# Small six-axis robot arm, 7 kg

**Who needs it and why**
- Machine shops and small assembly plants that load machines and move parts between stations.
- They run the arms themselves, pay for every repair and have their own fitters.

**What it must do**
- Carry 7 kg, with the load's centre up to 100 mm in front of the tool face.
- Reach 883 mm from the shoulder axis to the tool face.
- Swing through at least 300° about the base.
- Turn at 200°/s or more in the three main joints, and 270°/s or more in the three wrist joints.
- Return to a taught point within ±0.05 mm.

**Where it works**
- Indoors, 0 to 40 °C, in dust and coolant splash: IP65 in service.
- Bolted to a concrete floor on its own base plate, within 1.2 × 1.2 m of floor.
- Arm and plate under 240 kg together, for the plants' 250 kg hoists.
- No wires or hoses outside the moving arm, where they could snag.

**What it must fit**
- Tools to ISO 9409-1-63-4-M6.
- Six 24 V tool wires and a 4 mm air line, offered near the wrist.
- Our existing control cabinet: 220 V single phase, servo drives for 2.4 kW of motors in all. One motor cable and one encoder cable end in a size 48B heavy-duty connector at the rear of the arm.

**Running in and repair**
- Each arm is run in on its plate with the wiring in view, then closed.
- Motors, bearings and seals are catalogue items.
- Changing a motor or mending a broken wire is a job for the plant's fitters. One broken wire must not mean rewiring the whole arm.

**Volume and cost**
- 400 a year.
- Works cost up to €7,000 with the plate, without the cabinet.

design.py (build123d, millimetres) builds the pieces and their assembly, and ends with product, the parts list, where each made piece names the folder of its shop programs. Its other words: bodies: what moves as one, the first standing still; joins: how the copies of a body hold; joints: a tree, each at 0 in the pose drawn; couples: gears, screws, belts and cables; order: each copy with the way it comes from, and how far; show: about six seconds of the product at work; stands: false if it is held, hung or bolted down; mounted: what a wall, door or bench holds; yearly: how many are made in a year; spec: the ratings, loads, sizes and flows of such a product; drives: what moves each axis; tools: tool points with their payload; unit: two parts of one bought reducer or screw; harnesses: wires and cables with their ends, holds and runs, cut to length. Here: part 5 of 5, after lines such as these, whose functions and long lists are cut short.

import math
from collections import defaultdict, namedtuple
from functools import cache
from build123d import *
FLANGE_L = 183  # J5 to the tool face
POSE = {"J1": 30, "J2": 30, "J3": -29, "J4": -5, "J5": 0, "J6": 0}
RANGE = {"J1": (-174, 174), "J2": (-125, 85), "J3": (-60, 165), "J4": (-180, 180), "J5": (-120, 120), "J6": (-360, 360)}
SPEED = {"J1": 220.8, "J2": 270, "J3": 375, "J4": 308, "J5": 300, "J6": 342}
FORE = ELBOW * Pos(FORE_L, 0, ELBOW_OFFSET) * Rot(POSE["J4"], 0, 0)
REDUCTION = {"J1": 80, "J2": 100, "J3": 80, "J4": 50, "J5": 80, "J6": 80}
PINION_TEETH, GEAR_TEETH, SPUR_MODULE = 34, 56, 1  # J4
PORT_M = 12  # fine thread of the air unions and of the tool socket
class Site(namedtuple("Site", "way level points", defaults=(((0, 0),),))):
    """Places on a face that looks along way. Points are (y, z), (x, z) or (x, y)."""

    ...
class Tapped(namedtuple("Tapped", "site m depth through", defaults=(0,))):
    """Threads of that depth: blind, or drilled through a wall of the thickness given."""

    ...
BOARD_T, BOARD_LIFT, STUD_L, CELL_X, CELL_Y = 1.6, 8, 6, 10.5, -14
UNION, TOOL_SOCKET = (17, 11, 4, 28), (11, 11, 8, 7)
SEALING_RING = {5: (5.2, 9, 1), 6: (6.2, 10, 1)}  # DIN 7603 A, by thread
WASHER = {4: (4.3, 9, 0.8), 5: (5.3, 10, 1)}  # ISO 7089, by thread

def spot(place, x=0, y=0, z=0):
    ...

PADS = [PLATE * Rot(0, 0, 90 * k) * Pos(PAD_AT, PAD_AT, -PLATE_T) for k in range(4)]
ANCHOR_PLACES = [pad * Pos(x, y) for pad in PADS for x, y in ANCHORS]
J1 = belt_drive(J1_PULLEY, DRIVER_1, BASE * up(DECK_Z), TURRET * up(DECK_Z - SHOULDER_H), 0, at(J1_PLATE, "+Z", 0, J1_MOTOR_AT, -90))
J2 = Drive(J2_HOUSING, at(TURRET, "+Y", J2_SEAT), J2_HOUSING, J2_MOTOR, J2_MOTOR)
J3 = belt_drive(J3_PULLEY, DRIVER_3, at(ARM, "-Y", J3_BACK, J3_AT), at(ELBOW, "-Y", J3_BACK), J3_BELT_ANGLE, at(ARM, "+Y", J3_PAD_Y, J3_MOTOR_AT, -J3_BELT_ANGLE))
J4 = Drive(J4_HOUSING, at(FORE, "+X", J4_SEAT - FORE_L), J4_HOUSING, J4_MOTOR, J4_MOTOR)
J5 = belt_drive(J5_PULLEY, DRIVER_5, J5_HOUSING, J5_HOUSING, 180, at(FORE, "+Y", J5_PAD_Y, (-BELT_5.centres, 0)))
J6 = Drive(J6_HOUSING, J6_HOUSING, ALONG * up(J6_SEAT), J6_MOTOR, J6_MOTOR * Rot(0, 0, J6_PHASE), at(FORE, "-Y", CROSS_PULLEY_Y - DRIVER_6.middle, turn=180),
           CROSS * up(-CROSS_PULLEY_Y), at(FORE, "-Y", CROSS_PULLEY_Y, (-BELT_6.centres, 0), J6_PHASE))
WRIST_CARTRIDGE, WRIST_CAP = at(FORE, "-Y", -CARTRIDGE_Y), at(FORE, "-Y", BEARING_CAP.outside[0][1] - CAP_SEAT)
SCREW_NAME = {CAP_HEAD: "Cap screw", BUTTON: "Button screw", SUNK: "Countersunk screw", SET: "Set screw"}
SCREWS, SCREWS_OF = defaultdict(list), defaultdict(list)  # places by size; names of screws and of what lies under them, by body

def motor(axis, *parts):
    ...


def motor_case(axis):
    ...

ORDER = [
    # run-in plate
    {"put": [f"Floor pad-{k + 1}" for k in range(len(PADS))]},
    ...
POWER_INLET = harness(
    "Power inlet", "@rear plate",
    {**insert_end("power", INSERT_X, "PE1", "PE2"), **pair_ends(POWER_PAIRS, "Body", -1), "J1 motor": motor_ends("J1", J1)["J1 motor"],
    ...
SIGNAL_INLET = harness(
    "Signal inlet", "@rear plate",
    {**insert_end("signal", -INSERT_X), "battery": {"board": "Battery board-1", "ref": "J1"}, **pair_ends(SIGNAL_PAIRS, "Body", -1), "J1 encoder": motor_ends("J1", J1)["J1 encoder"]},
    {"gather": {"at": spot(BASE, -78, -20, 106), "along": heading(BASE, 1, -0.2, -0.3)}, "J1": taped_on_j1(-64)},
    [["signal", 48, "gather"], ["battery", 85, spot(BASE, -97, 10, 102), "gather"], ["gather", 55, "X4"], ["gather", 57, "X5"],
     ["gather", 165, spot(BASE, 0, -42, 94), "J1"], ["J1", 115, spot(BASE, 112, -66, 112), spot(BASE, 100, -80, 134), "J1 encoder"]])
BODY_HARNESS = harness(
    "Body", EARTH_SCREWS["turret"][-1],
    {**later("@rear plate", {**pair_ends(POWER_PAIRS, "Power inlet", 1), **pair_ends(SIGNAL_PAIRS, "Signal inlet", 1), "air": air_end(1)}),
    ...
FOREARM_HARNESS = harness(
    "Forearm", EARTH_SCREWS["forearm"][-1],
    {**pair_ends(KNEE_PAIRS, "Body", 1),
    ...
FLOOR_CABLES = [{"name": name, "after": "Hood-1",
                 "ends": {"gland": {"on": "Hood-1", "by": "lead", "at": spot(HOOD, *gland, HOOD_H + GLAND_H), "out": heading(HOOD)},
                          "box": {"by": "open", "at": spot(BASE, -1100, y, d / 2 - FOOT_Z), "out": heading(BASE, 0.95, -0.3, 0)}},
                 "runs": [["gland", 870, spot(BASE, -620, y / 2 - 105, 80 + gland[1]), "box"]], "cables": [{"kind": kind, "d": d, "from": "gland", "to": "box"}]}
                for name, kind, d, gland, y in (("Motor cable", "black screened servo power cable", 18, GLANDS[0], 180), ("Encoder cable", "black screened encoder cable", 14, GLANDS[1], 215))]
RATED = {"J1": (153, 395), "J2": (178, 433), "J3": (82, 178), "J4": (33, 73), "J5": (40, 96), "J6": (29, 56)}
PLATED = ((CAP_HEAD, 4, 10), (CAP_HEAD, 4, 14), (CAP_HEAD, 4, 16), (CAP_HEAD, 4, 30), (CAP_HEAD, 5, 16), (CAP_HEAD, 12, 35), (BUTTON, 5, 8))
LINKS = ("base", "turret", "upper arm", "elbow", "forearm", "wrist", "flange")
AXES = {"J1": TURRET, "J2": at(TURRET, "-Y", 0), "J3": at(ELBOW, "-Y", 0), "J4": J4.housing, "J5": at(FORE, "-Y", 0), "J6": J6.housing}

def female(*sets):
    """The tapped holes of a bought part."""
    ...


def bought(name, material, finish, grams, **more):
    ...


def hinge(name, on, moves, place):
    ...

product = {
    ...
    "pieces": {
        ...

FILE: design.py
        **{f"Sealing ring M{m}": bought(f"sealing ring DIN 7603 A {m} x {od} x {thick}, aluminium", "aluminium", "aluminium", 0.13) for m, (_, od, thick) in SEALING_RING.items()},
        "Stop ring": bought("spacer ring 5.3 x 8 x 2", "steel", "zinc steel", 0.44),
        "End washer": bought("shaft end washer 3.2 x 14 x 1.5", "steel", "zinc steel", 1.7),
        "Earth lock washer": bought("serrated lock washer DIN 6798 A 5.3", "spring steel", "zinc steel", 0.3),
        "Spacer": bought("aluminium round spacer M4 x 15, plain, outside 8", "aluminium", "aluminium", 1.5),
        "Short spacer": bought("spacer ring 5.3 x 8 x 6", "steel", "zinc steel", 1.3),
        "Buffer washer": bought("large washer 5.3 x 15 x 1.2", "steel", "zinc steel", 1.5),
        **{f"Washer M{m}": {"bought": f"ISO7089 M{m}"} for m in WASHER},
        **{name: bought(sold_as, "brass", "bright steel", grams, threads=[{"male": True, "d": PORT_M, "pitch": 1, "from": [0, 0, 0], "to": [0, 0, -port[0]]}])
           for name, sold_as, port, grams in (("Air union", "push-in bulkhead union for 4 mm hose, M12 x 1, 10 bar", UNION, 18),
                                              ("Tool socket", "M8 panel socket, 6 poles, 30 V 1.5 A, solder cups, M12 x 1", TOOL_SOCKET, 12))},
        "Port nut": {"bought": "ISO4035 M12x1"},
        "Standoff": bought("brass standoff M3, 8 high, stud 6", "brass", "brass", 1.6,
                           threads=[*female(Tapped(Site("+Z", BOARD_LIFT), 3, 6)), {"male": True, "d": 3, "pitch": 0.5, "from": [0, 0, 0], "to": [0, 0, -STUD_L]}]),
        "Bulkhead socket": bought("heavy-duty connector size 48B, two 64-pole crimp inserts, 250 V 10 A", "aluminium", "#c5c8c8 paint", 620),
        "Hood": bought("heavy-duty connector size 48B, two 64-pole crimp inserts, 250 V 10 A", "aluminium", "#c5c8c8 paint", 680),
        "Anchor": bought("floor anchor stud M16", "steel", "zinc steel", 72, threads=[{"male": True, "d": 16, "pitch": 2, "from": [0, 0, 0], "to": [0, 0, 46]}]),
        "Anchor washer": {"bought": "ISO7089 M16", "finish": "brass"},
        "Anchor nut": {"bought": "ISO4032 M16", "finish": "brass"},
        "Foot washer": {"bought": "ISO7089 M12"},
        **{f"{SCREW_NAME[standard]} M{m}x{length}": {"bought": f"{standard} M{m}x{length}", **({"finish": "zinc steel"} if (standard, m, length) in PLATED else {})}
           for standard, m, length in SCREWS},
    },
    "bodies": {body: copies + SCREWS_OF[body] for body, copies in {
        "base": ["Base-1"],
        "turret": ["Turret-1", "J1 reducer output-1", "J2 reducer output-1", "Waist sleeve-1", "Step bracket-1", "Turret lid-1", "Buffer-1", "Shoulder hub-1",
                   "J1 wear sleeve-1", "Dowel pin-3", "Stop pad-1",
                   "Shoulder trunnion-1", "J2 bearing inner ring-1", "Shoulder bracket-1", "Shoulder gasket-1", "Shoulder gasket-2", "Shoulder cover-2"],
        "upper arm": ["Upper arm-1", "J2 reducer housing-1", *motor_case("J2"), "Motor adapter-1", "J2 O-ring-1", "J2 bearing outer ring-1", "J2 seal-1", "J2 seal-2",
                      "J3 reducer housing-1", *motor_case("J3"), "J3 motor plate-1", "J3 belt-1", "Elbow trunnion-1", "J3 bearing inner ring-1", "Stop pad-2",
                      "Elbow bracket-1", "Arm gasket-1", "Arm gasket-2", "Arm belt cover-1"],
        "elbow": ["Elbow-1", "J3 reducer output-1", "J3 bearing outer ring-1", "J3 seal-1", "Tie strip-1", "J4 reducer housing-1", *motor_case("J4"), "J4 seal-1",
                  "Sleeve seal-1", "J4 O-ring-1", "Elbow gasket-1"],
        "forearm": ["Forearm-1", "J4 reducer output-1", "Roll sleeve-1", "Step bracket-2", "Fork lid-1", "J5 reducer housing-1", *motor_case("J5"), *motor_case("J6"),
                    "Wrist motor plate-1", "Wrist motor plate-2", "J5 belt-1", "J6 belt-1", "Bearing cap-1", "J5 bearing outer ring-1", "J5 seal-1",
                    "Forearm gasket-1", "Forearm gasket-2", "J4 wear sleeve-1", "Outlet cover-1", "Air union-2", "Tool socket-1", "Port nut-2", "Port nut-3"],
        "wrist": ["Wrist-1", "J5 reducer output-1", "Bevel cartridge-1", "J5 bearing inner ring-1", "Cross bearing outer ring-1", "Cross bearing outer ring-2",
                  "Shaft bearing outer ring-1", "Wrist nose-1", "J6 reducer housing-1", "J6 seal-1", "Cross seal-1", "Seal carrier-1", "Shaft seal-1", "J6 O-ring-1"],
        "flange": ["Tool flange-1", "J6 reducer output-1", "End cap-1"],
        **{f"{axis} input": [f"{axis} reducer input-1", f"{axis} pulley-1"] for axis in ("J1", "J3", "J5")},
        **{f"{axis} rotor": [*motor(axis, "Rotor"), f"{axis} motor pulley-1"] for axis in ("J1", "J3", "J5")},
        "J2 input": ["J2 reducer input-1", "Motor hub-1", *motor("J2", "Rotor")],
        "J4 input": ["J4 reducer input-1", "Roll gear-1"],
        "J4 rotor": [*motor("J4", "Rotor"), "Roll pinion-1"],
        "J6 input": ["J6 reducer input-1", "Flange shaft-1", "Shaft bearing inner ring-1", "Key-3", "Right mitre gear-1", "Mitre shim-2"],
        "cross shaft": ["Cross shaft-1", "Cross bearing inner ring-1", "Cross bearing inner ring-2", "Circlip-1", "Key-1", "Key-2", "Left mitre gear-1", "Mitre shim-1",
                        "J6 pulley-2", "End washer-2"],
        "J6 rotor": [*motor("J6", "Rotor"), "J6 pulley-1", "End washer-1"],
    }.items()},
    "joins": [
        *[[a, b, "press"] for a, b in (
            ("Roll sleeve-1", "Forearm-1"),
            ("J1 seal-1", "Base-1"), ("J2 seal-1", "Upper arm-1"), ("J2 seal-2", "Upper arm-1"), ("J3 seal-1", "Elbow-1"), ("J4 seal-1", "Elbow-1"), ("Sleeve seal-1", "Elbow-1"),
            ("J5 seal-1", "Forearm-1"), ("J6 seal-1", "Wrist nose-1"), ("End cap-1", "Tool flange-1"),
            ("J3 bearing outer ring-1", "Elbow-1"), ("J5 bearing inner ring-1", "Bevel cartridge-1"),
            ("Cross bearing outer ring-1", "Bevel cartridge-1"), ("Cross bearing outer ring-2", "Bevel cartridge-1"),
            ("Cross bearing inner ring-1", "Cross shaft-1"), ("Cross bearing inner ring-2", "Cross shaft-1"),
            ("Shaft bearing inner ring-1", "Flange shaft-1"), ("Shaft bearing outer ring-1", "Seal carrier-1"),
            ("Cross seal-1", "Bevel cartridge-1"), ("Shaft seal-1", "Seal carrier-1"),
            ("Dowel pin-1", "Stand plate-1"), ("Dowel pin-2", "Stand plate-1"), ("Dowel pin-3", "Turret-1"))],
        ["J2 bearing outer ring-1", "Upper arm-1", "glue"],  # retaining compound: a press in a milled seat would distort the thin ring
        ["J1 wear sleeve-1", "Turret-1", "glue"], ["J4 wear sleeve-1", "Forearm-1", "glue"],  # retaining compound, which also seals the seat
        ["Stop pad-1", "Turret-1", "glue"], ["Stop pad-2", "Upper arm-1", "glue"],
        # the gaskets are self-adhesive, so they stay on the open rims
        *[[f"{gasket} gasket-1", f"{link}-1", "glue"] for gasket, link in (("Shoulder", "Turret"), ("Arm", "Upper arm"), ("Forearm", "Forearm"), ("Elbow", "Elbow"), ("Side", "Base"))],
        ["Side gasket-2", "Base-1", "glue"],
        # these covers wait on the plate; once run in, the arm gets them with 28 more M3x12 cap screws, 8 M5x12 button screws and 8 stop rings
        ["Side plate-1", "Stand plate-1", "rests"], ["Side plate-2", "Stand plate-1", "rests"], ["Elbow cap-1", "Stand plate-1", "rests"],
        ["Shoulder cover-1", "Stand plate-1", "rests"], ["Arm cable cover-1", "Stand plate-1", "rests"], ["Forearm cover-1", "Arm cable cover-1", "rests"],
    ],
    "joints": [
        *[{**hinge(axis, on, moves, place), "range": [end - POSE[axis] for end in RANGE[axis]]} for (axis, place), on, moves in zip(AXES.items(), LINKS, LINKS[1:])],
        *[hinge(name, on, name, place) for name, on, place in (
            ("J1 input", "base", J1.input), ("J1 rotor", "base", J1.rotor), ("J2 input", "upper arm", J2.input), ("J3 input", "upper arm", J3.input), ("J3 rotor", "upper arm", J3.rotor),
            ("J4 input", "elbow", J4.input), ("J4 rotor", "elbow", J4.rotor), ("J5 input", "forearm", J5.input), ("J5 rotor", "forearm", J5.rotor),
            ("J6 input", "wrist", J6.input), ("cross shaft", "wrist", WRIST_CARTRIDGE), ("J6 rotor", "forearm", J6.rotor))],
    ],
    "couples": [
        *[{"follows": f"{axis} input", "drive": axis, "ratio": -ratio, "between": [f"{axis} reducer input-1", f"{axis} reducer output-1"], "unit": True} for axis, ratio in REDUCTION.items()],
        *[{"follows": f"{axis} rotor", "drive": f"{axis} input", "between": [f"{axis} motor pulley-1", f"{axis} pulley-1"], "belt": f"{axis} belt-1"} for axis in ("J1", "J3", "J5")],
        {"follows": "J4 rotor", "drive": "J4 input", "ratio": -GEAR_TEETH / PINION_TEETH, "between": ["Roll pinion-1", "Roll gear-1"]},
        {"follows": "cross shaft", "drive": "J6 input", "ratio": -1, "between": ["Left mitre gear-1", "Right mitre gear-1"]},
        {"follows": "J6 rotor", "drive": "cross shaft", "between": ["J6 pulley-1", "J6 pulley-2"], "belt": "J6 belt-1"},
    ],
    "drives": [{"joint": axis, "by": motor(axis, "Stator", "Rotor"), "rated": rated, "peak": peak, "speed": SPEED[axis], "brake": True, **({"with": "J5"} if axis == "J6" else {})}
               for axis, (rated, peak) in RATED.items()],
    "tools": [{"on": "Tool flange-1", "at": spot(FORE, FLANGE_L), "payload_kg": 7}],
    # Supply rails, all from the control box (220 V single phase, 2.93 kVA), whose stop button cuts the drivers and drops the brakes:
    #   motor phases  220 V from one servo driver an axis: J1 and J2 4.2 A, J3 2.6 A, J4 1.6 A, J5 and J6 1.4 A, three times that for seconds;
    #                 each driver trips on overload, behind the box's breaker
    #   brakes        24 V, 0.4 A each, from each driver's brake relay
    #   encoders      5 V, 0.12 A each, and a screened RS-485 pair to each driver
    #   backup        3.6 V, 0.3 mA in all, from the fused battery board in the base
    #   tool          24 V, 0.4 A, fused in the box, with two outputs and two inputs, by the signal insert to the M8 socket on the forearm; air to 7 bar beside it
    # Phases, earth and brake reach each motor by the motor cable and the power insert, its encoder by the encoder cable and the signal insert.
    # The connector's leading earth contact is wired to the base, and a strap bridges each of J1 to J4, in no plug. Nothing electric lies beyond J5.
    "harnesses": [POWER_INLET, SIGNAL_INLET, BODY_HARNESS, FOREARM_HARNESS, *FLOOR_CABLES],
    "order": ORDER,
    "show": [{"move": dict(zip(AXES, angles)), "seconds": seconds} for angles, seconds in (
        ((-85, -75, 45, 0, -61, 90), 1.2), ((-85, -45, 40, 0, -86, 90), 0.7), ((0, -20, 45, 120, 60, -120), 1.2),
        ((95, -45, 40, 0, -86, -270), 1.2), ((95, -75, 45, 0, -61, -270), 0.7), ((0, 0, 0, 0, 0, 0), 1.3))],
    "stands": False,
    # the anchors are set in the concrete and end here at the floor
    "mounted": [f"{name}-{k + 1}" for name, copies in (("Floor pad", PADS), ("Anchor", ANCHOR_PLACES)) for k in range(len(copies))],
    "spec": {"grams": 205000, "volts": 220, "watts": 2400},
}
